Hand-over from the visit to the robot maker

The customer is a small specialist that sells automation for injection moulding shops through dealers. They want a six-axis industrial robot arm with a vacuum gripper that takes mouldings out of the open mould and sets them down beside the machine. They expect to sell 200 a year.

What it must do:
- Carry 10 kg, with its centre within 50 mm of the tool flange, at 1.1 m from the base axis to the wrist centre.
- Reach joint speeds, base to flange, of 300, 225, 225, 380, 310 and 490°/s.
- Repeat within ±0.05 mm, and swing at least 300° about its base.
- Pick with the tool square to the forearm in a mould that opens 450 mm, with 300 mm of forearm inside. The suction cups must reach 200 mm past the flange to clear the guide pins.
- Lift mouldings of up to 1 kg with a flat area of 130 x 100 mm, and hold a runner up to 10 mm thick.
- Switch air for three double-acting cylinders near the tool.

What it must fit:
- Tool flange to ISO 9409-1-31.5-4-M5.
- Hollow pedestals with a 250 mm opening and four M16 anchors on a 276 mm square. The arm's own foot keeps the dealers' pattern, four M10 on a 210 mm square.
- Their present control cabinet, with 200 V servo drives up to 1 kW.

Mould shops are warm, with oil mist and release agent, so IP54, and the arm's own drives and cables stay under cover. Everything that stands on the pedestal may weigh 75 kg together, without the load. A dealer's fitter must be able to change the wrist's cables without touching those in the base.

Works cost should stay under 6,000 euros without the cabinet.

They have lathes, mills, a router, saws, presses, laser cutting and a paint shop. They buy from foundries, die casters, moulders, forges, extruders, printers, grinders, platers and board makers.

---

**What the joints have to hold**

The worst pose is the arm stretched out level. I take 560 mm for the upper arm and 515 mm from elbow to wrist centre, with a 35 mm offset at shoulder and elbow. That gives a reach of 35 + 560 + √(515² + 35²) = 1,111 mm.

The payload's centre is then 560 + 515 + 90 + 50 = 1,215 mm from the shoulder, or 119 N m. The links, estimated at 17.5, 4.5 and 7.5 kg, add about 130 N m, so J2 holds about 250 N m at rest. A 1 kW motor is the largest the cabinet drives. Its 3.18 N m through 120:1, at about 74 % efficiency, gives 281 N m. That is enough at the motor's rating, but it is the tightest margin in the arm. Closed in a warm shell the motor gives less, so its heat over a full cycle must be worked out before release.

By the same sums J3 needs about 86 N m and has 119. J4 and J5 need about 15 N m with the wrist bent, and have 20 and 25. J1 carries no weight, only inertia.

For the reducers I compare planetary and strain-wave units. A planetary with 3 arcminutes of play at J2 lets the flange move 0.0009 × 1,166 = 1 mm, twenty times the repeatability asked for. All six joints therefore get bought strain-wave units with their own crossed-roller bearings. Sealed units also save us building gearboxes at 200 a year.

The speeds settle the ratios. With 6,000 rpm motors, J1 needs 50 rpm × 80 × 40/32 = 5,000 rpm. J4 and J5 come closest to the limit, at about 5,810 and 5,960 rpm.

**Getting the cables past the joints**

The cables must stay inside, so each joint needs a hole on its axis or a way round the drive. At J1 a motor on the axis would block the hole. I hang a 750 W motor beside it in the base and drive the hollow reducer by belt, and the harness rises through a tube of 29 mm bore.

At J2 the motor does lie on the axis, inside the upper arm, and its hub fills the reducer's 36 mm bore. The harness therefore passes on the other side. A hollow trunnion of 107 mm bore takes the 80 mm square motor, with 13.5 mm left beside its flats for a flat bundle. This is why the turret is a fork: the reducer sits in one cheek, and a 120 x 150 x 16 ball bearing in the other.

At J3 a 112 mm motor on the axis would fill the whole 114 mm between the arm's cheeks. I put it crosswise in the upper arm with a belt under the far cover, which leaves the near trunnion's 40 mm bore for cables. That trunnion's 88 mm flange cannot pass the 72 mm bearing seat, so the near cheek is a separate casting, located by a dowel and a diamond pin and held by four M6 screws.

J4 is belt-driven and hollow again. Its bearing is rated for 187 N m of tilt, and payload and forearm put about 70 N m on it at rest. In a hard stop J3's 204 N m peak could bring it near that rating; this sum is still to do.

**A wrist short enough for the mould**

The simple J6 drive has its motor in line behind the reducer. Between the J5 output's wall and the wrist's near side there are only 40 mm, the width of the bare motor, so the motor would have to go in front and push the flange out by nearly 90 mm.

Instead, both 100 W wrist motors lie crosswise in the forearm. One drives a flat J5 reducer by belt. The other turns a cross shaft on the J5 axis, and a 20:20 mitre pair turns the flat J6 reducer in the nose. The flange is then 90 mm from the wrist centre. The price is that J6 turns a little whenever J5 does, which the controller must correct.

From the flange I build a 10 mm adapter, a 6 mm foot, a 166 mm beam and a 6 mm plate with four 22 mm cups. The lips lie 229 mm past the flange. With the wrist at 90°, the depth from lips to the air outlets on the forearm's back is 319 + 58 = 377 mm. The in-line motor would make that about 467 mm, and it would not enter the mould.

A bought ejector on the elbow makes the vacuum. At 0.6 bar each cup holds 314 mm² × 0.06 = 19 N. The four hold 75 N, or about 38 N in friction on an upright dry face, against 10 N of moulding. With release agent and oil mist on it, friction can fall from 0.5 to about 0.1, which leaves 7.5 N, and the moulding slips. Before release the gripper needs larger cups that hold an oily moulding too, and the depth in the mould must be added up again with them. The runner gripper opens 12 mm.

**Shells at 200 a year**

There are fourteen housing and cover shapes. Die-casting tools at an assumed 20,000 euros each would load the first year's arms with 1,400 euros apiece, almost a quarter of the cost aim. I choose sand castings in A356 with milled seats. In iron the same shells would weigh 2.7 times as much, which the 75 kg don't allow. Draft, generous radii and housing walls of mostly 5 to 9 mm follow from the process. Strength hardly matters in the upper arm's closed box: it sees about 5 MPa at J2's 459 N m peak, against a fatigue strength of about 60 MPa. The hand hole, the fork's cheeks and the forearm's prongs are weaker, and their stresses have yet to be calculated. The forearm's covers fit both sides, which saves patterns.

Trunnions, hub, cross shaft and flange are turned from C45. Motor plates are laser-cut S235 with bored pilots. Pulleys are 6061, turned and then grooved. The J2 cable guide and the connector holder are sintered in PA12, which needs no tool.

On J1 to J3 the reducer's pilot centres each link, and two diamond pins only fix its angle. Friction carries the torque. At J2, twelve M6 screws give 12 × 9.2 kN × 0.15 × 45 mm = 745 N m against 459.

J1 ends on a single post that a lug on the turret meets from either side. Half the post and half the lug take 25 mm at a radius of 153 mm, or 9.4°, so contact comes near 170.6° each way. In a crash at full speed the post bends, and is then replaced.

For IP54 the covers lie on 1 mm nitrile gaskets. J1 to J3 have lip seals, and the other joints rely on the seals in their units and bearings.

**Wiring, building and mending**

Motors with brakes and absolute encoders, reducers, belts, bearings, seals, valves and connectors are bought. Three 5/2 valves under the forearm's short covers feed six outlets. The harness has slack loops at J1, J2 and J4. Under the arm's near cover seven latched connectors and an air union part it, so the wrist's loom can be changed alone. Its contacts are threaded through the joints first and clicked into their housings afterwards. The encoders' backup cell is changed from outside.

Assembly runs upward: J1 drive, base on its plate, turret, upper arm, J2 drive, elbow, J3 drive and near cheek. The forearm and wrist are built on the bench and slid into the elbow. Then come the covers, and last the gripper. The adapter plate's 244 mm opening lets the J1 motor out downward.

**Check against the brief**

- 10 kg at 1.1 m: met at rest, at 1,111 mm, by static torque with estimated link masses (J2 250 of 281 N m). Not shown for J2's heat in a warm shop. It holds near the flange only. At the cups 10 kg would put 31 N m on J5, above its 25.
- Speeds: met by motor speed. Loaded cycles are to be tested.
- Repeatability ±0.05 mm: to be tested.
- Swing of 300°: met, 340°.
- Mould opening 450 mm: met for entry, 377 mm before the user's tubes are plugged into the outlets. The other 73 mm must take these, the moulding's height and the stroke that frees it, which the customer must give. Cup reach 200 mm: met, 229 mm.
- Moulding and runner: the runner is met. The moulding is met at rest on a dry face, but missed on an oily one with 22 mm cups; the cups' grip in fast swings is to be tested. The cups cover 114 x 80 mm, and the jaws open 12 mm.
- Three cylinders: met, six outlets.
- Flange, foot, pedestal and 1 kW drives: met, with the ISO pattern, M10 on 210 mm, M16 on 276 mm round a 244 mm opening, and no motor above 1 kW. The cabinet's encoder protocol is to be confirmed.
- Mass 75 kg: met at an estimated 65.5 kg, to be weighed.
- IP54: to be tested. Drives and cables under cover: met; only the gripper's ejector and its own lines lie outside.
- Separate wrist cables: met, by the connectors in the upper arm.
- Cost: not costed against the 6,000 euros. Quotes for bought parts and castings, and the customer's workshop hours, must be added up first. Sand castings, shared covers and bought sealed reducers serve it.

Weak spots that stay open: the ejector on the elbow would strike the arm's cheek, so while it and its hose are fitted J3 stops at −55° instead of −120°, and J4 and J6 keep to ±90°. The customer must say whether the work fits these ranges; if not, ejector and hose must move. The post's bending in a crash and the harness's life need tests. The outlines of the two flat reducers must be confirmed on the supplier's drawings before the wrist pattern is cut.

design.py (build123d, millimetres) builds the pieces and their assembly, and ends with product, the parts list, where each made piece names the folder of its shop programs. Its other words: bodies: what moves as one, the first standing still; joins: how the copies of a body hold; joints: a tree, each at 0 in the pose drawn; couples: gears, screws, belts and cables; cables: drawn only; order: each copy with the way it comes from, and how far; show: about six seconds of the product at work; stands: false if it is held, hung or bolted down; mounted: what a wall, door or bench holds; carries: the load of its use; yearly: how many are made in a year; spec: the ratings, loads, sizes and flows of such a product; drives: what moves each axis; tools: tool points with their payload; tolerances: datums, sizes and fits that matter, by piece. Part 1 of 5:

FILE: design.py
"""Six-axis enclosed industrial arm, 10 kg at 1.1 m, with a vacuum gripper for an injection moulding machine."""

import math
from collections import namedtuple
from functools import cache

from build123d import *


# ---------------------------------------------------------------- axes
PLATE_T, PLATE_W, PLATE_STOCK, PLATE_SEAT_W = 19.5, 320, 20, 256  # adapter plate; the base stands in a milled seat
SHOULDER_Z, SHOULDER_X = 400, 35
UPPER_ARM, ELBOW_OFFSET, FOREARM_L, FLANGE_X = 560, 35, 515, 90
POSE = {"J1": -93, "J2": -115.5, "J3": 147.8, "J4": 0, "J5": -31, "J6": 0}  # the controller's angles
LIMITS = {"J1": (-170, 170), "J2": (-190, 45), "J3": (-120, 156), "J4": (-185, 185), "J5": (-120, 120), "J6": (-350, 350)}
MASTERING = {"J1": 0, "J2": -90, "J3": 90, "J4": 0, "J5": -90, "J6": 0}  # where a gauge key enters both notches of a joint

TURRET = Pos(0, 0, PLATE_T)
BASE = TURRET * Rot(0, 0, -90 - POSE["J1"])
ARM = TURRET * Pos(SHOULDER_X, 0, SHOULDER_Z) * Rot(0, POSE["J2"], 0)
FORE = ARM * Pos(UPPER_ARM, 0, 0) * Rot(0, POSE["J3"], 0) * Pos(0, 0, ELBOW_OFFSET)
WRIST = FORE * Pos(FOREARM_L, 0, 0) * Rot(0, POSE["J5"], 0)

# ---------------------------------------------------------------- general
STOCK = 2  # machining stock on castings
DRAFT = 1.5
LEAD = 0.5  # lead-in of seats and spigots
PLAY = 0.04  # of a pilot in its seat
PRESS = {25: 0.015, 50: 0.02, 120: 0.025}  # of a ground seat in a bearing of that bore
FLOAT = 0.5  # between a support bearing's outer ring and its shoulder
BOND = 0.03  # play of a ring that is set in retaining compound
ALIGN = 0.16  # the same where the ring has to find the axis of a reducer
COVER_SEAM, CAST_SEAM = 0.5, 1  # between milled edges, and beside one that stays as cast
GAP = 0.1  # between the parts of a bought unit
GASKET_T, GASKET_GAP = 1, 0.85
NEAR, FAR = -1, 1  # the two sides of the arm's plane
PITCH = {3: 0.5, 4: 0.7, 5: 0.8, 6: 1, 8: 1.25, 10: 1.5, 12: 1}
CLEAR = {3: 3.4, 4: 4.5, 5: 5.5, 6: 6.6, 8: 9, 10: 11}
HEAD = {3: 5.5, 4: 7, 5: 8.5, 6: 10, 8: 13, 10: 16}  # ISO 4762
KEY_AF = {3: 2.5, 4: 3, 5: 4, 6: 5, 8: 6, 10: 8}

# A set of like holes. Each seat lies in the face that a head bears on, or in the mouth of a thread, with z pointing out.
# kind: clear, tap, ream or countersink; sink: diameter and height of the counterbore above the seat; fine: the pitch of a fine thread.
Holes = namedtuple("Holes", "seats d depth kind sink fine", defaults=["clear", None, None])
# A round seat, cut from "above" over its mouth down to "depth"; lead: the chamfer of its mouth.
Bore = namedtuple("Bore", "at d depth above lead", defaults=[0, LEAD])
# A mastering notch, milled along the x axis of a place.
Notch = namedtuple("Notch", "at length depth")
NOTCH_W = 4


def facing(x, y, z, way, along=(1, 0, 0)):
    return Plane((x, y, z), along, way).location


def up(z, x=0, y=0):
    return Pos(x, y, z)


def down(z, x=0, y=0):
    return facing(x, y, z, (0, 0, -1))


def flank(side, y, x=0, z=0):
    """On the face y from the arm's plane, looking out to that side."""
    return facing(x, side * y, z, (0, side, 0))


def ahead(x, y=0, z=0):
    return facing(x, y, z, (1, 0, 0), (0, 1, 0))


def astern(x, y=0, z=0):
    return facing(x, y, z, (-1, 0, 0), (0, 1, 0))


def sloped(first, second, x, y=0):
    """On the face between two (x, z) corners of a side view, looking to the left of their run."""
    (x0, z0, *_), (x1, z1, *_) = first, second
    return facing(x, y, z0 + (z1 - z0) * (x - x0) / (x1 - x0), (z0 - z1, 0, x1 - x0), (0, 1, 0))


def circle(at, pcd, count, start=None):
    start = 180 / count if start is None else start
    return [at * Rot(0, 0, start + 360 * k / count) * Pos(pcd / 2, 0, 0) for k in range(count)]


def lifted(seats, by):
    return [seat * Pos(0, 0, by) for seat in seats]


def turned_over(seats, by=0):
    return [seat * Pos(0, 0, by) * Rot(180, 0, 0) for seat in seats]


def corners(x, y):
    return [(-x, -y), (x, -y), (x, y), (-x, y)]


# ---------------------------------------------------------------- bought drives
Motor = namedtuple("Motor", "frame corner_d length flange_t pilot_d pcd screw screws shaft_d shaft_l key")
MOTOR_750 = Motor(80, 104, 126, 8, 70, 90, 5, 4, 19, 35, 6)
MOTOR_1000 = MOTOR_750._replace(length=138)
MOTOR_400 = Motor(60, 78, 112, 7, 50, 70, 4, 4, 14, 30, 5)
MOTOR_150 = Motor(40, 54, 102, 5, 30, 46, 4, 2, 8, 16, 3)
MOTOR_100 = MOTOR_150._replace(length=90, shaft_l=14)
PILOT_T, ENCODER_L, SHAFT_SHOULDER = 2.5, 22, 3
# Latched crimp housings: two rows of contacts, 5.7 apart for J1 to J3, 3 for the wrist's motors, and 2 for encoders and valves
PLUGS, PLUG_IN, PLUG_OUT = {"large power": (19, 13), "power": (8, 12), "encoder": (7, 10), "valves": (7, 7)}, 8, 6
LATCH_W, LATCH_T, LATCH_ROOM, LATCH_ROOT, LATCH_AT, BARB = 3, 0.8, 1.2, 1.5, 1.5, (2, 0.5)
J2_SOCKETS, J2_SOCKET_BLOCK = (16, 23), (28, 34)  # at the rear of the J2 motor

# Strain-wave units: z = 0 is the front of the case's flange, and the output points to +z.
# They are ordered greased and sealed, with bolt circles and input shafts to these sizes
# nose: how far a hollow input shaft stands out of the output; dowel: diameter and depth of the two H7 holes in the output; cup: pitch diameter, depth and tooth width of a flat unit's flexspline
Unit = namedtuple("Unit", "case_d case_t case_pcd case_screw case_n spigot_d out_d out_l out_pcd out_screw out_n rear_d rear_t shaft_d bore tail nose dowel cup",
                  defaults=[-1, None, None])
UNIT_J1 = Unit(142, 22, 132, 5, 12, 120, 104, 28, 90, 6, 12, 100, 7, 46, 36, 24, dowel=(6, 8))
UNIT_J2 = UNIT_J1._replace(tail=9, nose=0.5)
UNIT_J3 = Unit(98, 18, 90, 4, 12, 80, 70, 20, 56, 5, 12, 66, 4, 30, 0, 10, dowel=(6, 8))
UNIT_J4 = Unit(90, 9, 81, 4, 12, 0, 70, 20, 60, 4, 12, 64, 8, 32, 21, 7, nose=14)  # its bearing takes a tilting moment of 187 N m
# J5 and J6 have the case, output and bolt circles of the catalogue's flat cup units of sizes 20 and 17 (CSD-2UH), with their own bearing and output seal
UNIT_J5 = Unit(70, 21, 64, 3, 12, 58, 45, 8.7, 34, 6, 8, 0, 0, 10, 0, 11.2, dowel=(4, 5), cup=(50.8, 13, 6))
UNIT_J6 = Unit(62, 18.5, 56, 3, 10, 49.5, 38, 8, 27, 5, 8, 48, 3, 10, 0, 38.9, cup=(43.2, 11.5, 5))
SPIGOT_T, CASE_BACK, OUTPUT_PROUD, CUP_WALL, CASE_RECESS_D = 2, 2, 2, 0.8, 56
SHAFT_PCD = {UNIT_J1: 41, UNIT_J2: 41, UNIT_J3: 20, UNIT_J4: 26.5}  # four M3 in the input shaft's end
O_RINGS = {UNIT_J1: 74, UNIT_J2: 74, UNIT_J3: 42, UNIT_J4: 50}  # bores of the rings in the output faces
O_CORD, O_GROOVE_W, O_GROOVE_T = 1.5, 2.1, 1.2
# The pilots centre the links on J1 to J3, and two diamond pins, DIN 6321 C, clock each: they are pressed into the link, with their lands across the radius
PIN_HEAD, PIN_SHANK, PIN_LAND, PIN_LEAD = (6, 7), (4, 6), 1, 1.2
PIN_PLAY, PIN_PRESS = 0.01, 0.012  # the head is g6 and the shank n6
PIN_POSITION = 0.03  # of their holes, which are reamed in the set-up that bores the pilot
J5_DOWEL = (UNIT_J5.dowel[0], 2 * UNIT_J5.dowel[1])

# HTD belts: pitch, width, width of the pulleys' teeth, pitch line over the tips; the groove's radius, depth, flank angle and tip radius; the belt's back
Belt = namedtuple("Belt", "pitch width face line groove_r groove_t flank tip back")
HTD5_15 = Belt(5, 15, 17, 0.57, 1.6, 2.16, 6, 0.48, 1.7)
HTD5_9 = HTD5_15._replace(width=9, face=11)
HTD3_6 = Belt(3, 6, 7.5, 0.38, 0.91, 1.28, 15, 0.26, 1.2)
TEETH = {"J1": (32, 40), "J3": (24, 30), "J4": (24, 44), "J5": (26, 30), "J6": (26, 30)}  # motor, driven
RATIO = {"J1": 80, "J2": 120, "J3": 100, "J4": 50, "J5": 100, "J6": 50}
MITRE_TEETH, MITRE_MODULE, MITRE_FACE, MITRE_TOE, MITRE_BACK, MITRE_HUB = 20, 1, 5, 7.8, 24, 16
# Each driven hub of the wrist sits on a key, and an end screw clamps it against a shoulder; shims set the mitre gears' mounting distance
JOURNAL_D, SHOULDER_D, WRIST_KEY, SHIM_T = 8, 10, (2, 5), 1
END_WASHER, END_GAP = (10, 2.5), 0.3

# Polyurethane buffers on studs, met just past each limit of J2, J3 and J5: diameter, height, stud, its length
Buffer = namedtuple("Buffer", "d h stud stud_l")
LOW_BUFFER, MIDDLE_BUFFER, TALL_BUFFER, WRIST_BUFFER = Buffer(20, 6, 5, 7), Buffer(20, 8, 5, 7), Buffer(20, 12, 5, 7), Buffer(12, 12, 4, 6)

# ---------------------------------------------------------------- harness clamps
HARNESS_Y, HARNESS_W = (111, 95), (42, 30)  # under the turret's and the arm's cover
RING_CLAMP = (13, 14, 38, 3)  # the forearm's ring from its screw, and its foot
CLAMP_OFFSET, CLAMP_FOOT_T = 13, 5  # from the loop to its screw
HARNESS_BEND, LANE, HARNESS_TIE = 21, 4.5, (4.8, 1.3)
# The wrist's loom parts under the arm's cover: a row of power sockets with the air union, over a row of signal sockets
SOCKET_L, SOCKET_WALL, SOCKET_FLANGE, SOCKET_SHIFT, SOCKET_PLAY = 14, 1.2, 1.5, 1.3, 0.3
HOLDER_T, HOLDER_H, HOLDER_PITCH, HOLDER_ROWS, HOLDER_FOOT = 3, 33, 18.5, (24.5, 9.5), (8, 9)  # a foot: its width, and its screw from the plate
HOLDER_RIB = (1.2, 8)
LINKED = [("air", "valves"), *((f"J{n} power", f"J{n} encoder") for n in (6, 5, 4))]

# ---------------------------------------------------------------- base
BASE_H, BASE_WALL = 220, 9
BASE_PROFILE = [(126, -STOCK), (126, 60), (130, 150), (137, 222)]  # radius, z
FOOT_W, FOOT_R, FOOT_T, FOOT_BOLTS = 250, 20, 24, 210
BOX_W, BOX_H, BOX_R, BOX_Y, BOX_WALL, BOX_LIP = 124, 198, 20, 172, 8, 12
PANEL_T, PANEL_Z, PANEL_H, WINDOW_W, WINDOW_H = 3, 101, 194, 94, 166
DECK_Z, DECK_T, DISH_R = 184, 14, 118
SEAL_J1 = (220, 240, 10)
SLEEVE_J1 = (216, 220, 12)  # the track of the seal
FLOOR_D, FLOOR_T, FLOOR_SINK = 240, 2, 5  # bottom plate
FLOOR_SCREWS = [Rot(0, 0, a) * Pos(109, 0, 0) for a in (20, 160, 235, 305)]
STOP_Y, STOP_Z, STOP_D, STOP_H, STOP_PAD, STOP_WASHER = 153, 202, 26, 27, (44, 46), (10.5, 20, 2)
STOP_NECK_D, STOP_ROOT, STOP_FOOT_L, STOP_FLOOR_T, STOP_PRESS = 18, 1, 22, 3.5, 0.05  # the steel post inside the buffer, and its foot in the base
STOP_BUFFER = (STOP_NECK_D - 0.5, STOP_D, STOP_H - STOP_ROOT)  # stretched over the post
FOOT_DOWELS, FOOT_DOWEL = [(112, 80), (-112, -80)], (8, 24)  # a round dowel, and a diamond pin with its lands across the line between them
FOOT_PIN_HEAD, FOOT_PIN_SHANK = (FOOT_DOWEL[0], 10), (6, 9)  # DIN 6321 C
J1_MOTOR_Y, J1_PLATE_Z, J1_PLATE_T = 70, 141, 8
J1_POSTS = [(x, y) for x in (-52, 52) for y in (36, 76)]
CLAMP_POST, EARTH_POST = (HARNESS_W[0] / 2 + CLAMP_OFFSET, -45), (-60, -45)
SLOT_TRAVEL = 3  # for belt tension
AIR_PORTS = [(x, z) for x in (-33, -4) for z in (165, 137)]
SIGNAL_PORT, POWER_PORT_Z = (35, 148), 90
DATA_PORT, CELL_PORT, LARGE_PORT = (22, 33), (-22, 33), (18, 0.75)
HAN_FLANGE, HAN_SCREWS, HAN_CUTOUT, HAN_T, HAN_MODULE = (93, 43), (83, 32), (66, 35), 4, 14.7  # size 10B bulkhead housing
BOARD_SIZE, BOARD_T, BOARD_HOLES, BOARD_Y, STANDOFF_L = (110, 64), 1.6, (102, 56), -45, 10
ENCODER_PLUGS = {n: (26 - 26 * ((n - 1) % 3), 4 - 12 * ((n - 1) // 3)) for n in range(1, 7)}
BOARD_HEADER, CELL_PLUG = (22, -23), (-22, -26)

J1_UNIT = up(DECK_Z + UNIT_J1.case_t)
J1_MOTOR = up(J1_PLATE_Z - J1_PLATE_T, 0, J1_MOTOR_Y) * Rot(0, 0, -90)
PANEL = flank(NEAR, BOX_Y + GASKET_GAP, 0, PANEL_Z)
PANEL_SCREWS = [(x * s, z) for x, z in ((50, 86), (56, 8), (50, -86)) for s in (-1, 1)]
FLOOR = up(FLOOR_SINK - FLOOR_T)
BOARD = FLOOR * Pos(0, BOARD_Y, STANDOFF_L)
BASE_CLAMP = down(J1_PLATE_Z, *CLAMP_POST) * Rot(0, 0, -90)
FOOT_SEATS = [up(FOOT_T - 1, x, y) for x, y in corners(FOOT_BOLTS / 2, FOOT_BOLTS / 2)]

# ---------------------------------------------------------------- turret
RING_R, RING_Z, LEDGE_Z = 138, 221, 242
CHEEK_IN, CHEEK_OUT, CHEEK_BOSS, CHEEK_BOSS_D = 62, 75, 84, 163
SPIGOT_Z, HOLLOW_D, HUB_D, HUB_Z = 209, 200, 124, 230
WEB_Z, WEB_T, DECK_WALL = DECK_Z + UNIT_J1.case_t + UNIT_J1.out_l, 10, 7
SADDLE_Z = 279  # the floor between the cheeks
SADDLE = [(-180, 251, 44), (-120, 266, 26), (-74, SADDLE_Z, 2.5), (74, SADDLE_Z, 2.5), (140, 244, 14), (180, 222, 14)]  # x, z, radius to the cheeks
LID_D, LID_W, LID_T, HATCH_D = 142, 118, 2.5, 106
LID_SCREWS = corners(56, 26)
DUCT_W, DUCT_Z = 100, (256, 274)  # from the turret's floor into its cheeks
LUG = [(124, 222), (158, 222), (158, 229), (138, 248), (124, 250)]
LUG_W, LUG_ROOT_R = 24, 15
J2_BUFFERS = {"rear": sloped(*SADDLE[1:3], -91, -25), "front": sloped(*SADDLE[3:5], 118)}
J1_NOTCH_AT, J1_NOTCH_R = 30, 134
CHEEK_CROWN = {NEAR: [(-97, 299), (-80, 321), (-70, 355), (-63, 398), (-55, 436), (-33, 469), (-2, 490), (35, 497), (72, 490),
                      (104, 469), (125, 436), (131, 398), (124, 360), (111, 326), (105, 300)],
               FAR: [(-108, 300), (-99, 325), (-85, 360), (-72, 402), (-60, 440), (-35, 472), (-3, 493), (35, 500), (73, 493),
                     (106, 471), (126, 437), (132, 398), (125, 360), (112, 326), (106, 300)]}
CHEEK_FLARES = [(-155, 262), (-124, 281)], [(119, 279), (155, 262)]
SKIRT = [(-115, 234), (-115, 260), (-112, 281)], [(112, 278), (115, 257), (115, 234)]
TURRET_COVER_FLAT = [(-43, 234), (-43, 260), (-38, 281), (-30, 300), (-25, 322), (-23, 357), (-22, 398), (-17, 421), (-5, 440), (13, 453), (35, 457),
                     (57, 453), (75, 440), (88, 421), (92, 398), (88, 366), (77, 333), (63, 303), (50, 278), (44, 257), (43, 234)]
TURRET_COVER_STEPS = [(73.5, -0.015), (85, 0.07), (96, 0.17), (107, 0.3), (116, 0.43), (123, 0.58), (128, 0.75), (130, 0.87), (131, 1)]  # y, share of the way to the flat
TURRET_COVER_SCREWS = {side: [(-107, 251), (-86, 251), (4, 251), (107, 251), (103, 284), *crown, (-104.5, 279)]
                       for side, crown in ((NEAR, [(119, 361), (120, 433), (65, 486.5), (-14, 477.5), (-57.5, 396), (-75, 317)]),
                                           (FAR, [(119.5, 361), (121, 434), (66.5, 489), (-15.5, 480), (-66.5, 398), (-93, 320)]))}
COVER_WALL, COVER_GRIP = 4, 6

SEAL_J2, BEARING_J2 = (104, 120, 8), (120, 150, 16)  # 61824
SEAL_SHOULDER = 3  # that the J2 and J3 seals are pressed against
# The retainer is a cup that floats in the cheek until it is screwed down, so the bearing finds the reducer's axis
RETAINER_D, RETAINER_FLANGE, RETAINER_T, RETAINER_PCD, RETAINER_PLAY, RETAINER_LIP = 158, 178, 4, 168, 0.6, (144, 2)
J1_TUBE_PCD = 50
TUBE_J1 = (33, 29, 106, 60, 3)  # outside, bore, length, flange, its thickness
J2_UNIT = facing(SHOULDER_X, CHEEK_BOSS, SHOULDER_Z, (0, -1, 0)) * Rot(0, 0, -POSE["J2"])
RETAINER = flank(NEAR, CHEEK_OUT, SHOULDER_X, SHOULDER_Z)

# ---------------------------------------------------------------- upper arm
# Rows of a limb: x, z of the lower and upper edge, half width toward the near and the far side, corner radius.
ARM_ROWS = [(0, -92, 92, 59, 59, 14), (30, -87, 93, 59, 59, 15), (60, -71, 94, 59, 59, 18), (90, -54, 95, 59, 59, 22), (130, -41, 96, 60, 60, 26),
            (195, -29, 96, 62, 62, 28), (250, -28, 96, 65, 65, 28), (300, -27, 95, 70, 70, 27), (350, -28, 90, 76, 76, 26), (410, -28, 82, 78, 78, 26)]
ARM_WALL = 6
ARM_ROOM = [(0, -86, 86, 53, 53, 9), (30, -81, 87, 53, 53, 10), (60, -63, 88, 53, 53, 12), (90, -47, 89, 53, 53, 16), (130, -35, 90, 54, 54, 20),
            (195, -23, 90, 56, 56, 22), (250, -22, 90, 55, 59, 22), (300, -21, 89, 49, 63, 20), (350, -22, 84, 49, 65, 19), (460, -24, 76, 49, 65, 16)]
FORK_IN, FORK_FLOOR, FORK_OUT, FORK_RIM, CHEEK_X = 57, 72, 84, 9.5, 300
FORK_OUTLINE = [(622, 0), (614, 31), (591, 54), (560, 63), (515, 70), (465, 79), (420, 85), (385, 80), (360, 60), (350, 28), (358, -4), (380, -25),
                (410, -31), (445, -32), (478, -39), (515, -53), (560, -62), (591, -54), (614, -31)]
# Where the arm's body ends between its cheeks; above the J3 motor it leans back, clear of the turning forearm's corners
NOTCH = [(355, 119), (417, 65), (452, 4), (452, -10), (393, -46)]
ARM_BUFFER = sloped(*NOTCH[-2:], 441)
ARM_COVER_STEPS = [(82.8, -0.3), (92, 1.6), (100, 4.6), (106, 8.5), (111, 14), (114, 20), (115, 26)]  # y, inset
ARM_COVER_SCREWS = [(596, 45), (586, -51), (531, 63), (511, -46.5), (456, 76), (442, -27), (384, 74.5), (367, -9)]
CHEEK_SCREWS, CHEEK_DOWELS, CHEEK_GRIP = [(312, 78), (312, -11), (356, 76), (355, -15)], [(334, 77), (334, -12)], 6  # the second dowel is a diamond pin
HAND_HOLE = (378, 30, 112, 62)  # in the arm, under the cheek: x, z, length, height
CHEEK_DUCT = (402, 28, 56)  # x, z, diameter
GATE_FLAT_X = -91  # where the gate is milled off the barrel
BARREL_W, BARREL_WALL_Y, BARREL_MOUTH_D = 59, 42, 110
TRUNNION_J2 = (143, 6, 134, 107, 125)  # flange, its thickness, screw circle, bore, shoulder
TRUNNION_J2_Y = 54
J3_MOTOR_AT, J3_MOTOR_TURN, J3_PLATE_T, J3_EARS = (399.1, 22), 30, 6, 40
J3_WINDOW = (66, 8, 20)  # side, corner radius and depth
SEAL_J3, BEARING_J3 = (70, 80, 7), (50, 72, 12)  # 61910
CHEEK_FLOOR, HARNESS_Z = 75, 29
HOSE_CLAMP = flank(FAR, 67.5, 288, 58) * Rot(0, 0, 25)
TURRET_CLAMP = flank(NEAR, CHEEK_OUT, -HARNESS_W[0] / 2 - CLAMP_OFFSET, 296) * Rot(0, 0, 90)
ARM_CLAMP = flank(NEAR, CHEEK_FLOOR, 484, HARNESS_Z - HARNESS_W[1] / 2 - CLAMP_OFFSET) * Rot(0, 0, 180)
HOLDER, HOLDER_SEAT_D = flank(NEAR, CHEEK_FLOOR, 440, 26), 82
# The J2 cable guide: where the harness passes the motor, the two ties, the liner's wall and half angle, and the screws' angle
GUIDE_X, GUIDE_TIES, GUIDE_LINER, GUIDE_SCREW_AT = 45.8, (14, 20), (1.2, 35), 29
GUIDE_T, GUIDE_TONGUE_W, GUIDE_DUCT_W, GUIDE_SADDLE_R = 3, 24, 33, 19
TURRET_EARTH, ARM_EARTH = flank(NEAR, CHEEK_OUT, 66, 296) * Rot(0, 0, 135), (46, -12)

J2_FACE_Y = CHEEK_BOSS - UNIT_J2.out_l
J2_OUTPUT = facing(0, J2_FACE_Y, 0, (0, -1, 0)) * Rot(0, 0, 180 / UNIT_J2.out_n)  # its screws lie between the motor's
J2_MOTOR = flank(FAR, BARREL_WALL_Y)
J3_UNIT = facing(UPPER_ARM, FORK_FLOOR, 0, (0, -1, 0)) * Rot(0, 0, -POSE["J3"])
J3_PLATE = flank(FAR, FORK_FLOOR, *J3_MOTOR_AT) * Rot(0, 0, -J3_MOTOR_TURN)
J3_MOTOR = J3_PLATE * Rot(0, 0, 270)
J3_EAR_PLACES = [(J3_EARS, 0), (0, J3_EARS), (0, -J3_EARS)]

# ---------------------------------------------------------------- elbow housing
ELBOW_REAR, ELBOW_FRONT, ELBOW_W, ELBOW_WALL = -60, 96, 55, 5
ELBOW_ROWS = [(-62, -103, 49, 54, 54, 30), (-40, -103, 51, 54, 54, 30), (0, -102, 51, 54, 54, 30), (40, -90, 51, 54, 54, 35), (70, -72, 52, 53, 53, 44),
              (98, -52, 52, 52, 52, 51)]
CAP_ROWS = [(-58.8, -103.2, 50.5, 54.2, 54.2, 30), (-72, -101, 36, 52, 52, 32), (-82, -93, 23, 47, 47, 33), (-91, -78, 8, 38, 38, 30), (-97, -61, -9, 26, 26, 22),
            (-100, -47, -23, 12, 12, 10)]
CAP_SCREWS = [(y, z) for y in (-37, 37) for z in (27, -88)]
ELBOW_BOSS_D, ELBOW_WALL_Y, ELBOW_MOUTH_D = 98, 44, 68
TRUNNION_J3 = (88, 5, 79, 40, 55)  # flange, its thickness, screw circle, bore, shoulder
J4_SEAT_X, J4_WALL_X, J4_RECESS, J4_BORE_D = 72, 62, (92, 10), 47
J4_MOTOR_Z, J4_PLATE_X, J4_POSTS = -56.2, 45, [(-26, -47), (26, -47)]
SMALL_PLATE_T = 4
ELBOW_EARTH, ELBOW_CLAMP_Z = (-12, -46), -HARNESS_W[1] / 2 - CLAMP_OFFSET
ELBOW_BUFFER = up(49.7, 72)
SWIVEL_X, SWIVEL_Z, SWIVEL_TURN, SWIVEL_T = 24, 56, -43, 4
SWIVEL_LOBE, SWIVEL_LOBE_AT, WASHER, WAVE_WASHER = (44, 34), (10, -5), (6.4, 12, 1.6), (6.4, 12, 0.5)  # ISO 7089 and DIN 137
EJECTOR, EJECTOR_AT, EJECTOR_SINK, SILENCER, SILENCER_Z, SILENCER_BASE = (70, 30, 29), (44, -17.5), 3, (39, 80), 15, 10
SILENCER_RIBS, TIE_BAND, EJECTOR_TIE_X = 4, (2.5, 1), 19

J3_FACE_Y = FORK_FLOOR - UNIT_J3.out_l
J4_UNIT = astern(J4_SEAT_X + UNIT_J4.out_l)  # the flange is on the forearm, the circular spline on the elbow
J4_PLATE = ahead(J4_PLATE_X - SMALL_PLATE_T, 0, J4_MOTOR_Z)
J4_MOTOR = J4_PLATE * Rot(0, 0, 90)
SWIVEL = up(SWIVEL_Z, SWIVEL_X) * Rot(0, 0, SWIVEL_TURN)
EJECTOR_SCREWS = [(EJECTOR_AT[0] + x, EJECTOR_AT[1]) for x in (-12, 12)]

# ---------------------------------------------------------------- forearm
FORE_REAR = 97
FORE_ROWS = [(95, -52, 52, 52, 52, 51), (125, -52, 52, 52, 52, 51), (175, -53, 52, 57, 57, 32), (233, -52, 52, 61, 61, 17), (300, -52, 52, 61, 61, 16),
             (400, -52, 52, 61, 61, 16), (460, -51, 51, 61, 61, 15), (FOREARM_L, -49, 49, 61, 61, 14)]
FORE_ROOM = [(113, -47, 47, 47, 47, 45), (125, -47, 47, 47, 47, 45), (175, -48, 47, 51, 51, 28), (215, -47, 47, 48, 48, 22), (240, -47, 47, 46, 46, 20),
             (320, -47, 47, 46, 46, 20), (350, -47, 47, 34, 34, 8), (435, -46, 46, 34, 34, 8)]
SIDE_Y, SIDE_OUT, PRONG_IN, PRONG_FLOOR, THROAT_X = 52, 61, 35, 43, 441
SHORT_COVER_X, LONG_COVER_X = 233, 327
SHORT_COVER_SCREWS = [(x, z) for x in (241, 319) for z in (-43, 43)]
LONG_COVER_SCREWS = [*((x, z) for x in (340, 425) for z in (-43, 43)), (503, -42), (503, 42), (557, 0)]
MIDDLE_SCREW, MIDDLE_BOSS_D, PILLAR = (458, 21), 11, (5.5, 10, 5)  # the pillar under it: across flats, length, stud
SIDE_COVER_WALL, SIDE_COVER_GRIP = 3.2, 3
PULLEY_ROOM_Y, PULLEY_ROOMS = 58.5, (30, 38)  # milled into the belt cover over both pulleys
BELT_BAY = (346, 75)  # where it starts, height
VALVE_WINDOW, VALVE_X, VALVE_SCREWS, VALVE_PLATE_T = (60, 64), 280, 74, 2
VALVE_BLOCK, VALVE_FIXINGS, COLLET = (52, 46, 34), 36, (7, 3, 10)  # a push-in port: diameter, height, depth
WRIST_MOTOR_X, WRIST_MOTOR_Z, MOTOR_WINDOW, WRIST_SLOTS = 395.3, 21, (48, 86), 62
WRIST_BELT_Y, LEAD_NOTCH = 48.5, (363, 30, 24)  # the notch for a motor's leads: x, length, height
FORE_MOUTH_D = 68
TUBE_J4, J4_TUBE_PCD = (19.5, 16.5, 66, 46, 2), 39
AIR_OUTLETS, EXHAUST_AT, OUTLET_Z = [(x, y) for x in (326, 342, 358) for y in (6, 22)], (296, -4), 50.5  # two for each valve
OUTLET_THREAD, OUTLET_L, AIR_D = (8, 0.75), 14, 4
FORE_CLAMP = flank(NEAR, SIDE_Y, 244, RING_CLAMP[1])
J5_BUFFERS = [ahead(THROAT_X, 0, z) for z in (-36, 36)]
FORE_EARTH = flank(NEAR, SIDE_Y, 244) * Rot(0, 0, -90)
BEARING_J5, BEARING_CROSS = (25, 37, 7), (8, 16, 5)  # 6805 and 688
SUPPORT_CAP_D, SUPPORT_SPIGOT_D, SUPPORT_CAP_PCD, SUPPORT_CAP_T = 72, 58, 65, 3
J5_BOSS_D, J5_BOSS_Y, J5_BOSS_ROOT = 78, 16.5, 3  # inside the far prong, round the reducer
INPUT_COVER_D, INPUT_COVER_T, INPUT_SPIGOT_T = 72, 4.5, 1.5
INPUT_EARS, INPUT_EAR_PCD, INPUT_EAR_W = 7, 78, 7

J4_FLANGE_X = J4_SEAT_X + UNIT_J4.out_l + UNIT_J4.case_t
INPUT_COVER = facing(FOREARM_L, PRONG_FLOOR + INPUT_COVER_T, 0, (0, -1, 0))
J5_UNIT = INPUT_COVER * up(INPUT_COVER_T + UNIT_J5.case_t)
WRIST_PLATES = {side: flank(side, PRONG_FLOOR, WRIST_MOTOR_X, side * WRIST_MOTOR_Z) for side in (FAR, NEAR)}

# ---------------------------------------------------------------- wrist and tool
WRIST_W, NOSE_X = 33, 78
WRIST_ROWS = [(0, -34, 34, 35, 35, 4), (22, -34, 34, 35, 35, 8), (38, -33.5, 33.5, 33.5, 33.5, 24), (54, -33.5, 33.5, 33.5, 33.5, 32.5), (NOSE_X + STOCK, -33.5, 33.5, 33.5, 33.5, 32.5)]
WRIST_WALL_T, WRIST_BORE_D, NOSE_BORE_D, NOSE_BORE_X, J6_SEAT_X = 6, 45, 23, 4, 47
WRIST_RELIEF_D, WRIST_RELIEF_X = J5_BOSS_D + 3, 28  # round the prong's boss, and where its horns are cut back
OUTPUT_PILOT_T = 1.5  # how far a flat unit's output enters its mate
GREASE_PORT = down(WRIST_ROWS[0][1], 10, -10)  # under the mesh of the mitre gears
CARTRIDGE, CARTRIDGE_Y = (57, 4, 51.5), 27  # flange, its thickness, screw circle
CROSS_BEARINGS_Y = (25, 38)
OUTPUT_PLATE_D, OUTPUT_PLATE_T, OUTPUT_PLATE_WEB, COLLAR_PCD = 60, 6.5, 3.5, 52
COLLAR_D, COLLAR_T = 66, 4
ISO_PILOT, ISO_RECESS, ISO_PCD, ISO_DOWEL, ISO_POSITION = 40, 20, 31.5, 5, 0.02  # ISO 9409-1-31.5-4-M5
ADAPTER_D, ADAPTER_T, ADAPTER_PCD, TOOL_SHEET = 72, 10, 56, 6
BEAM_W, BEAM_L, BEAM_SCREWS = 30, 166, 16
TOOL_PLATE, TOOL_PLATE_Z = (120, 140), -6
CUPS = [(y, z) for y in (-46, 46) for z in (50, -8)]
SWITCH, SWITCH_X, SWITCH_SCREWS, SWITCH_TIES = (62, 16, 26), 178, 46, 55
NIPPER, NIPPER_AT, NIPPER_SCREWS = (34, 32, 24), (0, -56), 14
JAW_OPEN, JAW_L, JAW_LEAD = 12, 16, (2, 4)

J5_FACE_Y = PRONG_FLOOR - UNIT_J5.case_t - UNIT_J5.out_l
WRIST_WALL_Y, WRIST_RELIEF_Y = J5_FACE_Y - WRIST_WALL_T, J5_FACE_Y + OUTPUT_PILOT_T
J6_UNIT = ahead(J6_SEAT_X + UNIT_J6.case_t)
J6_FACE_X = J6_SEAT_X + UNIT_J6.case_t + UNIT_J6.out_l
BEAM_X = FLANGE_X + ADAPTER_T + TOOL_SHEET
TOOL_X = BEAM_X + BEAM_L


# ---------------------------------------------------------------- pulleys
# z runs outward along the shaft. teeth_z: where the teeth start; rim: the flange's two faces; hub: diameter, from, to;
# grub: size, length and height of the set screw on the key; seat: diameter and mouth of the recess for a reducer's shaft; web: where its screws or end washer bear.
Pulley = namedtuple("Pulley", "belt teeth teeth_z rim hub bore key grub seat web", defaults=[0, None, None, None])
J1_MOTOR_PULLEY = Pulley(HTD5_15, TEETH["J1"][0], 16, (14, 16), (38, 4, 14), MOTOR_750.shaft_d, MOTOR_750.key, (5, 6, 9))
J3_MOTOR_PULLEY = Pulley(HTD5_9, TEETH["J3"][0], 23, (21, 23), (30, 8, 21), MOTOR_400.shaft_d, MOTOR_400.key, (4, 5, 14))
J4_MOTOR_PULLEY = Pulley(HTD3_6, TEETH["J4"][0], 7.5, (6.5, 7.5), (18, SHAFT_SHOULDER, 6.5), MOTOR_150.shaft_d, MOTOR_150.key, (3, 4, 10.5))
SMALL_MOTOR_PULLEY = Pulley(HTD3_6, TEETH["J5"][0], 5.5, (SHAFT_SHOULDER, 5.5), None, MOTOR_100.shaft_d, MOTOR_100.key, (3, 4, 8.5))
WRIST_PULLEY = Pulley(HTD3_6, TEETH["J5"][1], 0, (7.5, 8.5), None, JOURNAL_D, WRIST_KEY[0], web=6)
J1_PULLEY = Pulley(HTD5_15, TEETH["J1"][1], -6, (-8, -6), None, 35, seat=(UNIT_J1.shaft_d, -8), web=7)
J3_PULLEY = Pulley(HTD5_9, TEETH["J3"][1], -5, (6, 8), None, 10, seat=(UNIT_J3.shaft_d, -5), web=4.5)
J4_PULLEY = Pulley(HTD3_6, TEETH["J4"][1], 2, (1, 2), (38, -3, 1), UNIT_J4.bore, seat=(UNIT_J4.shaft_d, -3), web=6)
RIM_H, KEY_PLAY = 2, 0.3
J2_HUB, J2_HUB_NOSE, J2_WASHER = (48, 3.5, 26), 28, (26, 4)  # flange, its thickness, length


def pitch_r(pulley):
    return pulley.teeth * pulley.belt.pitch / 2 / math.pi


def tip_r(pulley):
    return pitch_r(pulley) - pulley.belt.line


def key_top(bore, key):
    """From the axis to the top of a DIN 6885 key."""
    return bore / 2 + 0.4 * key


def groove(pulley, inside=0):
    """Half of an HTD groove on +x, or the path of a cutter of this radius in it: the middle of the root, both ends of the flank, and the end of the tip's
    rounding; then the centres of root and rounding."""
    belt, r = pulley.belt, tip_r(pulley)
    root, along = Vector(r - belt.groove_t + belt.groove_r), Vector(1).rotate(Axis.Z, belt.flank)
    aside = along.rotate(Axis.Z, 90)
    foot = root + aside * (belt.groove_r + belt.tip)
    tip = foot + along * (math.sqrt((r - belt.tip) ** 2 - foot.dot(aside) ** 2) - foot.dot(along))
    return (root - Vector(belt.groove_r - inside), root + aside * (belt.groove_r - inside), tip - aside * (belt.tip + inside),
            tip + tip.normalized() * (belt.tip + inside), root, tip)


def grub_seat(bore, key, length, z):
    return ahead(key_top(bore, key) + length, 0, z)


def shaft_end(unit):
    """The end of a reducer's input shaft that is driven."""
    return up(unit.out_l + unit.nose) if unit.nose > 0 else down(-unit.case_t - unit.tail)


# ---------------------------------------------------------------- bolt circles and machined features
def case_circle(at, unit):
    return circle(at, unit.case_pcd, unit.case_n)


def output_circle(at, unit):
    return circle(at, unit.out_pcd, unit.out_n)


def dowel_circle(at, unit):
    return circle(at, unit.out_pcd, 2, 90)


def dowel_holes(at, unit, depth):
    return Holes(dowel_circle(at, unit), unit.dowel[0], depth, "ream")


def pin_holes(at, unit, depth):
    return Holes(dowel_circle(at, unit), PIN_SHANK[0], depth, "ream")


def input_ears(at):
    return circle(at, INPUT_EAR_PCD, INPUT_EARS, 180)


def support_circle(at):
    return circle(at, SUPPORT_CAP_PCD, 8)


def j5_output_circle(at):
    """The two holes toward the nose stay free: the J6 mitre gear runs over them."""
    return output_circle(at, UNIT_J5)[1:-1]


def buffer_taps(seats, buffer, sink=None):
    return Holes(seats, buffer.stud, buffer.stud_l + 1.5, "tap", sink)


def motor_circle(at, motor):
    return circle(at, motor.pcd, motor.screws, 45)


def j2_axis(side, y):
    return flank(side, y, SHOULDER_X, SHOULDER_Z)


def j3_axis(side, y):
    return flank(side, y, 0, -ELBOW_OFFSET)


def cover_holes(side, y, places, size, grip, sink, height):
    return Holes([flank(side, y + GASKET_GAP + grip, x, z) for x, z in places], CLEAR[size], grip + 1, sink=(sink, height))


def cover_taps(side, y, places, size, depth):
    return Holes([flank(side, y, x, z) for x, z in places], size, depth, "tap")


BASE_TOP = [Bore(up(BASE_H), SEAL_J1[1], SEAL_J1[2] + 1, 1, 1),
            Bore(up(DECK_Z), UNIT_J1.case_d + 16, 0, STOCK + 1, 0),
            Bore(up(DECK_Z), UNIT_J1.rear_d, DECK_T + 1),
            Bore(up(STOP_Z, 0, -STOP_Y), STOP_D + 4, 0, STOCK + 2, 0),
            Bore(up(STOP_Z, 0, -STOP_Y), STOP_D, STOP_FOOT_L, STOCK + 2),
            Holes(case_circle(up(DECK_Z), UNIT_J1), 5, DECK_T + 2, "tap"),
            Holes(FOOT_SEATS, 22, 0, sink=(22, 3)),
            Notch(Rot(0, 0, J1_NOTCH_AT + 90 + MASTERING["J1"]) * up(BASE_H, J1_NOTCH_R), 7, 3)]
BASE_BOTTOM = [Bore(down(0), FLOOR_D + 1, FLOOR_SINK, 1),
               Holes([down(J1_PLATE_Z, x, y) for x, y in (*J1_POSTS, CLAMP_POST, EARTH_POST)], 24, 0, sink=(24, STOCK + 1)),
               Holes([down(J1_PLATE_Z, x, y) for x, y in (CLAMP_POST, EARTH_POST)], 4, 10, "tap"),
               Holes(turned_over(FOOT_SEATS, 1 - FOOT_T), CLEAR[10], FOOT_T + 1),
               Holes([down(0, x, y) for x, y in FOOT_DOWELS], FOOT_DOWEL[0], FOOT_DOWEL[1] / 2 + 1, "ream"),
               Holes([down(J1_PLATE_Z, x, y) for x, y in J1_POSTS], 6, 15, "tap"),
               Holes([seat * down(FLOOR_SINK) for seat in FLOOR_SCREWS], 4, 10, "tap")]
BASE_REAR = [Holes([PANEL * Pos(x, y, -GASKET_GAP) for x, y in PANEL_SCREWS], 4, 9.5, "tap")]

TURRET_BOTTOM = [Bore(down(HUB_Z), HUB_D + 6, 0, STOCK + 1, 0),
                 Bore(down(HUB_Z), UNIT_J1.out_d + PLAY, WEB_Z - HUB_Z),
                 Bore(down(WEB_Z), TUBE_J1[0] + 0.2, WEB_T + 2),
                 Holes(output_circle(down(WEB_Z), UNIT_J1), CLEAR[6], WEB_T + 2),
                 pin_holes(down(WEB_Z), UNIT_J1, WEB_T + STOCK + 1),
                 Notch(Rot(0, 0, J1_NOTCH_AT) * down(RING_Z, J1_NOTCH_R), 7, 3)]
TURRET_TOP = [Holes(output_circle(up(WEB_Z + WEB_T), UNIT_J1), 11, 0, sink=(11, STOCK + 1)),
              Bore(up(WEB_Z + WEB_T), TUBE_J1[3] + 2, 0, STOCK + 1, 0),
              Holes(circle(up(WEB_Z + WEB_T), J1_TUBE_PCD, 2, 0), 3, 6.5, "tap"),
              Holes([up(SADDLE_Z, x, y) for x, y in LID_SCREWS], 3, DECK_WALL + 1, "tap"),
              Notch(up(CHEEK_CROWN[FAR][7][1], SHOULDER_X, CHEEK_IN + 5) * Rot(0, 0, -90), 8, 3)]
TURRET_SIDES = {FAR: [Bore(j2_axis(FAR, CHEEK_BOSS), UNIT_J2.spigot_d, CHEEK_BOSS - CHEEK_IN - SEAL_SHOULDER),
                      Bore(j2_axis(FAR, CHEEK_IN + SEAL_SHOULDER), SEAL_J2[1] - 6, SEAL_SHOULDER + 1, 0, 0),
                      Holes(turned_over(case_circle(J2_UNIT, UNIT_J2)), 5, 15, "tap")],
                NEAR: [Bore(RETAINER, RETAINER_D + RETAINER_PLAY, CHEEK_OUT - CHEEK_IN + 1),
                       Holes([*circle(RETAINER, RETAINER_PCD, 6, 45), TURRET_CLAMP, TURRET_EARTH], 4, 9.5, "tap")]}
TURRET_BUFFER_TAPS = [buffer_taps([seat], LOW_BUFFER) for seat in J2_BUFFERS.values()]
TURRET_COVER_TAPS = [cover_taps(side, CHEEK_OUT, TURRET_COVER_SCREWS[side], 4, 8) for side in (NEAR, FAR)]
TURRET_COVER_HOLES = {side: cover_holes(side, CHEEK_OUT, TURRET_COVER_SCREWS[side], 4, COVER_GRIP, 8.5, 52) for side in (NEAR, FAR)}

J2_OUTPUT_HOLES = Holes(output_circle(J2_OUTPUT * up(7.5), UNIT_J2), CLEAR[6], 0, sink=(11, 7))
ARM_NEAR = [Bore(flank(NEAR, BARREL_W), TRUNNION_J2[0] + 0.5, BARREL_W - TRUNNION_J2_Y, 1, 0),
            Bore(flank(NEAR, TRUNNION_J2_Y), BARREL_MOUTH_D + 2, 12),
            Bore(facing(0, BARREL_WALL_Y, 0, (0, -1, 0)), MOTOR_1000.corner_d + 4, 0, STOCK + 1, 0),
            J2_OUTPUT_HOLES,
            Holes(circle(flank(NEAR, TRUNNION_J2_Y), TRUNNION_J2[2], 8), 4, 11, "tap"),
            Holes([flank(NEAR, FORK_IN, x, z) for x, z in CHEEK_SCREWS], 6, 16, "tap"),
            Holes([flank(NEAR, FORK_IN, *CHEEK_DOWELS[0])], 6, 10, "ream"),
            Holes([flank(NEAR, FORK_IN, *CHEEK_DOWELS[1])], PIN_SHANK[0], PIN_SHANK[1] + 1, "ream")]
ARM_FAR = [Bore(flank(FAR, BARREL_W), UNIT_J2.out_d + PLAY, BARREL_W - J2_FACE_Y, 1),
           Bore(flank(FAR, J2_FACE_Y), MOTOR_1000.pilot_d + PLAY, J2_FACE_Y - BARREL_WALL_Y + 1, 0, 0),
           Bore(flank(FAR, FORK_FLOOR, UPPER_ARM), UNIT_J3.case_d + 3, 0, STOCK + 1, 0),
           Bore(flank(FAR, FORK_FLOOR, UPPER_ARM), UNIT_J3.spigot_d, FORK_FLOOR - FORK_IN - SEAL_SHOULDER),
           Bore(flank(FAR, FORK_IN + SEAL_SHOULDER, UPPER_ARM), SEAL_J3[1] - 5, SEAL_SHOULDER + 1, 0, 0),
           Bore(J3_PLATE, 2 * J3_EARS + 3, 0, FORK_OUT - FORK_FLOOR + 1, 0),
           *(Bore(J3_PLATE * Pos(x, y), 21, 0, FORK_OUT - FORK_FLOOR + 1, 0) for x, y in J3_EAR_PLACES),
           Holes(turned_over(output_circle(J2_OUTPUT, UNIT_J2)), CLEAR[6], 9),
           pin_holes(J2_OUTPUT * down(0), UNIT_J2, PIN_SHANK[1] + 1),
           Notch(flank(FAR, BARREL_W, 98), 12, 2),
           Holes(motor_circle(flank(FAR, J2_FACE_Y), MOTOR_1000), 5, J2_FACE_Y - BARREL_WALL_Y + 1, "tap"),
           Holes(turned_over(case_circle(J3_UNIT, UNIT_J3)), 4, FORK_FLOOR - FORK_IN + 1, "tap"),
           Holes([J3_PLATE * Pos(x, y) for x, y in J3_EAR_PLACES], 4, 11, "tap"),
           Holes([flank(FAR, J2_FACE_Y, *ARM_EARTH)], 4, J2_FACE_Y - BARREL_WALL_Y + 1, "tap"),
           Holes([HOSE_CLAMP], 5, 7.5, "tap", (16, 3)),
           cover_taps(FAR, FORK_OUT, ARM_COVER_SCREWS, 4, 8)]
ARM_BUFFER_TAP = buffer_taps([ARM_BUFFER], TALL_BUFFER)
CHEEK_HOLES = Holes([flank(NEAR, FORK_IN + CHEEK_GRIP, x, z) for x, z in CHEEK_SCREWS], CLEAR[6], CHEEK_GRIP + 1, sink=(12, 16))
CHEEK_INSIDE = [Bore(facing(UPPER_ARM, -FORK_IN, 0, (0, 1, 0)), BEARING_J3[1] + ALIGN, BEARING_J3[2] + 3 + FLOAT, 1),
                Holes([facing(x, -FORK_IN, z, (0, 1, 0)) for x, z in CHEEK_DOWELS], 6, 7.5, "ream"),
                Notch(facing(UPPER_ARM, -FORK_IN, 0, (0, 1, 0)) * Rot(0, 0, MASTERING["J3"]) * Pos(58, 0), 8, 3)]
HOLDER_SCREWS = [(HOLDER_FOOT[1], side * HOLDER_PITCH) for side in (-1, 1)]
CHEEK_OUTSIDE = [CHEEK_HOLES, Holes([ARM_CLAMP], 4, 9, "tap", (30, STOCK + 1)), Bore(HOLDER, HOLDER_SEAT_D, 0, STOCK + 1, 0),
                 Holes([HOLDER * Pos(*place) for place in HOLDER_SCREWS], 4, 9, "tap"), cover_taps(NEAR, FORK_OUT, ARM_COVER_SCREWS, 4, 8)]
ARM_COVER_HOLES = {side: cover_holes(side, FORK_OUT, ARM_COVER_SCREWS, 4, COVER_GRIP, 8, 25) for side in (NEAR, FAR)}

J3_WALL = facing(0, ELBOW_WALL_Y, -ELBOW_OFFSET, (0, -1, 0))
ELBOW_NEAR = [Bore(j3_axis(NEAR, ELBOW_W), TRUNNION_J3[0] + 0.5, TRUNNION_J3[1], 1, 0),
              Bore(j3_axis(NEAR, ELBOW_W - TRUNNION_J3[1]), ELBOW_MOUTH_D + 2, 9),
              Bore(J3_WALL, ELBOW_MOUTH_D, 0, STOCK + 1, 0),
              Holes(circle(j3_axis(NEAR, ELBOW_W - TRUNNION_J3[1]), TRUNNION_J3[2], 6), 3, 9, "tap"),
              Notch(j3_axis(NEAR, ELBOW_W) * Pos(63, 0), 18, 4)]
ELBOW_FAR = [Bore(j3_axis(FAR, ELBOW_W), UNIT_J3.out_d + PLAY, ELBOW_W - J3_FACE_Y, 1),
             Holes(output_circle(j3_axis(FAR, J3_FACE_Y), UNIT_J3), CLEAR[5], J3_FACE_Y - ELBOW_WALL_Y + 1),
             pin_holes(j3_axis(FAR, J3_FACE_Y), UNIT_J3, J3_FACE_Y - ELBOW_WALL_Y + 1),
             Holes([flank(FAR, J3_FACE_Y, x, z) for x, z in (ELBOW_EARTH, (0, ELBOW_CLAMP_Z))], 4, J3_FACE_Y - ELBOW_WALL_Y + 1, "tap")]
J4_NOTCH_R = 51

ELBOW_AHEAD = [Bore(ahead(ELBOW_FRONT), *J4_RECESS, 1),
               Bore(ahead(ELBOW_FRONT - J4_RECESS[1]), UNIT_J4.out_d + PLAY, ELBOW_FRONT - J4_RECESS[1] - J4_SEAT_X),
               Bore(ahead(J4_SEAT_X), J4_BORE_D, J4_SEAT_X - J4_WALL_X + 2, 0, 0),
               Holes(output_circle(ahead(J4_SEAT_X), UNIT_J4), CLEAR[4], J4_SEAT_X - J4_WALL_X + 2),
               Notch(ahead(ELBOW_FRONT, J4_NOTCH_R), 5, 4)]
J4_OUTPUT_SEATS = output_circle(astern(J4_WALL_X), UNIT_J4)
ELBOW_ASTERN = [Holes(J4_OUTPUT_SEATS, 10, 0, sink=(10, STOCK + 1)),
                Holes([astern(J4_PLATE_X, y, z) for y, z in J4_POSTS], 30, 0, sink=(30, STOCK + 1)),
                Holes([astern(ELBOW_REAR, y, z) for y, z in CAP_SCREWS], 4, 8, "tap")]
ELBOW_POST_TAPS = Holes([astern(J4_PLATE_X, y, z) for y, z in J4_POSTS], 4, 10, "tap")
ELBOW_TOP = [Bore(SWIVEL, 30, 0, STOCK + 1, 0), Holes([SWIVEL], 6, 17, "tap"), buffer_taps([ELBOW_BUFFER], LOW_BUFFER, (22, 3))]
CAP_HOLES = Holes([astern(ELBOW_REAR - GASKET_GAP - COVER_GRIP, y, z) for y, z in CAP_SCREWS], CLEAR[4], COVER_GRIP + 1, sink=(8, 25))

FORE_ASTERN = [Bore(astern(FORE_REAR), UNIT_J4.case_d + PLAY, J4_FLANGE_X - FORE_REAR, 1),
               Holes(case_circle(astern(J4_FLANGE_X), UNIT_J4), 4, 13, "tap"),
               Notch(astern(FORE_REAR, J4_NOTCH_R), 5, 4)]
PRONG_BORES = {NEAR: SUPPORT_SPIGOT_D, FAR: UNIT_J5.case_d}
PRONG_TAPS = {NEAR: Holes(support_circle(flank(NEAR, PRONG_FLOOR, FOREARM_L)), 3, PRONG_FLOOR - PRONG_IN + 1, "tap"),
              FAR: Holes(input_ears(flank(FAR, PRONG_FLOOR, FOREARM_L)), 3, 6.5, "tap", (INPUT_EAR_W + 1.5, SIDE_Y - PRONG_FLOOR + 1))}
FORE_SIDES = {side: [Bore(flank(side, PRONG_FLOOR, FOREARM_L), PRONG_BORES[side], PRONG_FLOOR - (J5_BOSS_Y if side == FAR else PRONG_IN) + 1),
                     PRONG_TAPS[side],
                     Holes([WRIST_PLATES[side] * Pos(x * WRIST_SLOTS / 2, 0) for x in (-1, 1)], 3, 8, "tap"),
                     Holes([flank(side, PRONG_FLOOR) * Pos(*MIDDLE_SCREW)], 3, PRONG_FLOOR - PRONG_IN + 1, "tap"),
                     cover_taps(side, SIDE_Y, SHORT_COVER_SCREWS + LONG_COVER_SCREWS, 3, 6)] for side in (NEAR, FAR)}
VALVE_PLATE = flank(FAR, SIDE_Y, VALVE_X)
FORE_SIDES[FAR].append(Holes([VALVE_PLATE * Pos(x * VALVE_SCREWS / 2, 0) for x in (-1, 1)], 3, 8, "tap"))
FORE_SIDES[NEAR].append(Holes([FORE_EARTH, FORE_CLAMP], 4, 7.5, "tap"))
FORE_TOP = [Holes([up(OUTLET_Z, x, y) for x, y in (*AIR_OUTLETS, EXHAUST_AT)], OUTLET_THREAD[0], 7, "tap", (14, 3), OUTLET_THREAD[1]),
            Notch(up(FORE_ROWS[-1][2], FOREARM_L, PRONG_IN + 5) * Rot(0, 0, -90), 8, 3)]
FORE_BUFFER_TAPS = buffer_taps(J5_BUFFERS, WRIST_BUFFER)
SHORT_COVER_HOLES = cover_holes(NEAR, SIDE_Y, SHORT_COVER_SCREWS, 3, SIDE_COVER_GRIP, 6.5, 6)
LONG_COVER_HOLES = cover_holes(NEAR, SIDE_Y, [*LONG_COVER_SCREWS, MIDDLE_SCREW], 3, SIDE_COVER_GRIP, 6.5, 6)
LONG_COVER_INSIDE = [*(Bore(facing(x, -PULLEY_ROOM_Y, z, (0, 1, 0)), d, 0, 1.5, 0) for (x, z), d in zip(((WRIST_MOTOR_X, -WRIST_MOTOR_Z), (FOREARM_L, 0)), PULLEY_ROOMS)),
                     Bore(facing(MIDDLE_SCREW[0], -PRONG_FLOOR - PILLAR[1], MIDDLE_SCREW[1], (0, 1, 0)), MIDDLE_BOSS_D + 3, 0, 1, 0)]

WRIST_NEAR = [Bore(flank(NEAR, WRIST_W), CARTRIDGE[0] + 0.5, WRIST_W - CARTRIDGE_Y, 1, 0),
              Bore(flank(NEAR, CARTRIDGE_Y), WRIST_BORE_D, CARTRIDGE_Y + WRIST_WALL_Y),
              Holes(circle(flank(NEAR, CARTRIDGE_Y), CARTRIDGE[2], 4), 3, 7.5, "tap")]
WRIST_FAR = [Bore(flank(FAR, WRIST_W), WRIST_RELIEF_D, WRIST_W - WRIST_RELIEF_Y, 1, J5_BOSS_ROOT / 2),
             Bore(flank(FAR, WRIST_RELIEF_Y), UNIT_J5.out_d, OUTPUT_PILOT_T, 0, 0.3),
             Holes(j5_output_circle(flank(FAR, J5_FACE_Y)), CLEAR[UNIT_J5.out_screw], WRIST_WALL_T + 1),
             dowel_holes(flank(FAR, J5_FACE_Y), UNIT_J5, WRIST_WALL_T + 1),
             Notch(flank(FAR, WRIST_W, 54) * Rot(0, 0, 180), 17, 0.8)]
GREASE_TAP = Holes([GREASE_PORT], 8, 20, "tap")
J6_CASE_TAPS = Holes(case_circle(ahead(J6_SEAT_X), UNIT_J6), UNIT_J6.case_screw, 9, "tap")
WRIST_AHEAD = [Bore(ahead(NOSE_X), UNIT_J6.case_d, NOSE_X - J6_SEAT_X, 1),
               Bore(ahead(J6_SEAT_X), UNIT_J6.rear_d + 1, UNIT_J6.rear_t + 0.5, 0, 0),
               Bore(ahead(NOSE_BORE_X), NOSE_BORE_D, 0, J6_SEAT_X - NOSE_BORE_X, 0),
               Notch(ahead(NOSE_X, UNIT_J6.case_d / 2 - 1), 7, 3)]


# ---------------------------------------------------------------- features
def turned(profile, at=Location(), mode=Mode.ADD):
    """Revolves (radius, z) points about the z axis of a place."""
    with BuildPart() as ring:
        with BuildSketch(Plane.XZ):
            Polygon(*profile, align=None)
        revolve(axis=Axis.Z)
    add(ring.part.moved(at), mode=mode)


def rod(at, d, z0, z1, mode=Mode.ADD, draft=0):
    """A round boss or hole, d across at z0, that narrows toward z1 by the draft."""
    turned([(0, z0), (d / 2, z0), (d / 2 - abs(z1 - z0) * math.tan(math.radians(draft)), z1), (0, z1)], at, mode)


def block(x0, x1, y0, y1, z0, z1, mode=Mode.ADD):
    with Locations(((x0 + x1) / 2, (y0 + y1) / 2, (z0 + z1) / 2)):
        Box(abs(x1 - x0), abs(y1 - y0), abs(z1 - z0), mode=mode)


def pad(at, w, h, r, z0, z1, mode=Mode.ADD, draft=0):
    """A rounded rectangle from z0 to z1 of a place."""
    with BuildSketch(Plane(at).offset(z0), mode=Mode.PRIVATE) as plan:
        RectangleRounded(w, h, r)
    extrude(plan.sketch, z1 - z0, taper=draft, mode=mode)


def across(points, y0, y1, mode=Mode.ADD, grow=0):
    """A side view of (x, z) corners, extruded from y0 to y1."""
    with BuildSketch(Plane.XZ.offset(-y0), mode=Mode.PRIVATE) as view:
        Polygon(*points, align=None)
        if grow:
            offset(amount=grow, kind=Kind.INTERSECTION)
    extrude(view.sketch, y1 - y0, (0, 1, 0), mode=mode)


def pitch_of(holes):
    return holes.fine or PITCH[holes.d]


def pilot_drill(holes):
    """Diameter and depth of the hole that is drilled before it is tapped or reamed."""
    under, beyond = (pitch_of(holes), 2 * pitch_of(holes)) if holes.kind == "tap" else (0.2, 1) if holes.kind == "ream" else (0, 0)
    return round(holes.d - under, 2), holes.depth + beyond


def hole_profile(holes):
    r, depth = holes.d / 2, holes.depth
    above = [(holes.sink[0] / 2, 0), (holes.sink[0] / 2, holes.sink[1]), (0, holes.sink[1])] if holes.sink else [(r, 0.5), (0, 0.5)]
    if not depth:
        return [(0, 0), *above]
    if holes.kind in ("tap", "ream"):
        core, floor = pilot_drill(holes)[0] / 2, -pilot_drill(holes)[1]
        return [(0, floor), (core, floor), (core, -depth), (r, -depth), (r, 0), *above]
    if holes.kind == "countersink":
        return [(0, -depth), (r, -depth), (r, r - holes.sink[0] / 2), *above]
    return [(0, -depth), (r, -depth), (r, 0), *above]


def machine(*features):
    """Cuts seats, notches and holes into the part that is being built."""
    for feature in features:
        if isinstance(feature, Bore):
            r, lead, depth, above = feature.d / 2, feature.lead, feature.depth, feature.above
            wall = [(r, -lead), (r + lead, 0)] if lead else []
            turned([(0, -depth), (r, -depth), *wall, *([(r + lead, above)] if above or not lead else []), (0, above)], feature.at, Mode.SUBTRACT)
        elif isinstance(feature, Notch):
            with BuildSketch(Plane(feature.at).offset(STOCK), mode=Mode.PRIVATE) as slot:
                with Locations((feature.length / 2, 0)):
                    SlotCenterToCenter(feature.length, NOTCH_W)
            extrude(slot.sketch, -STOCK - feature.depth, mode=Mode.SUBTRACT)
        else:
            with BuildPart() as drill:
                turned(hole_profile(feature))
            with Locations(*feature.seats):
                add(drill.part, mode=Mode.SUBTRACT)
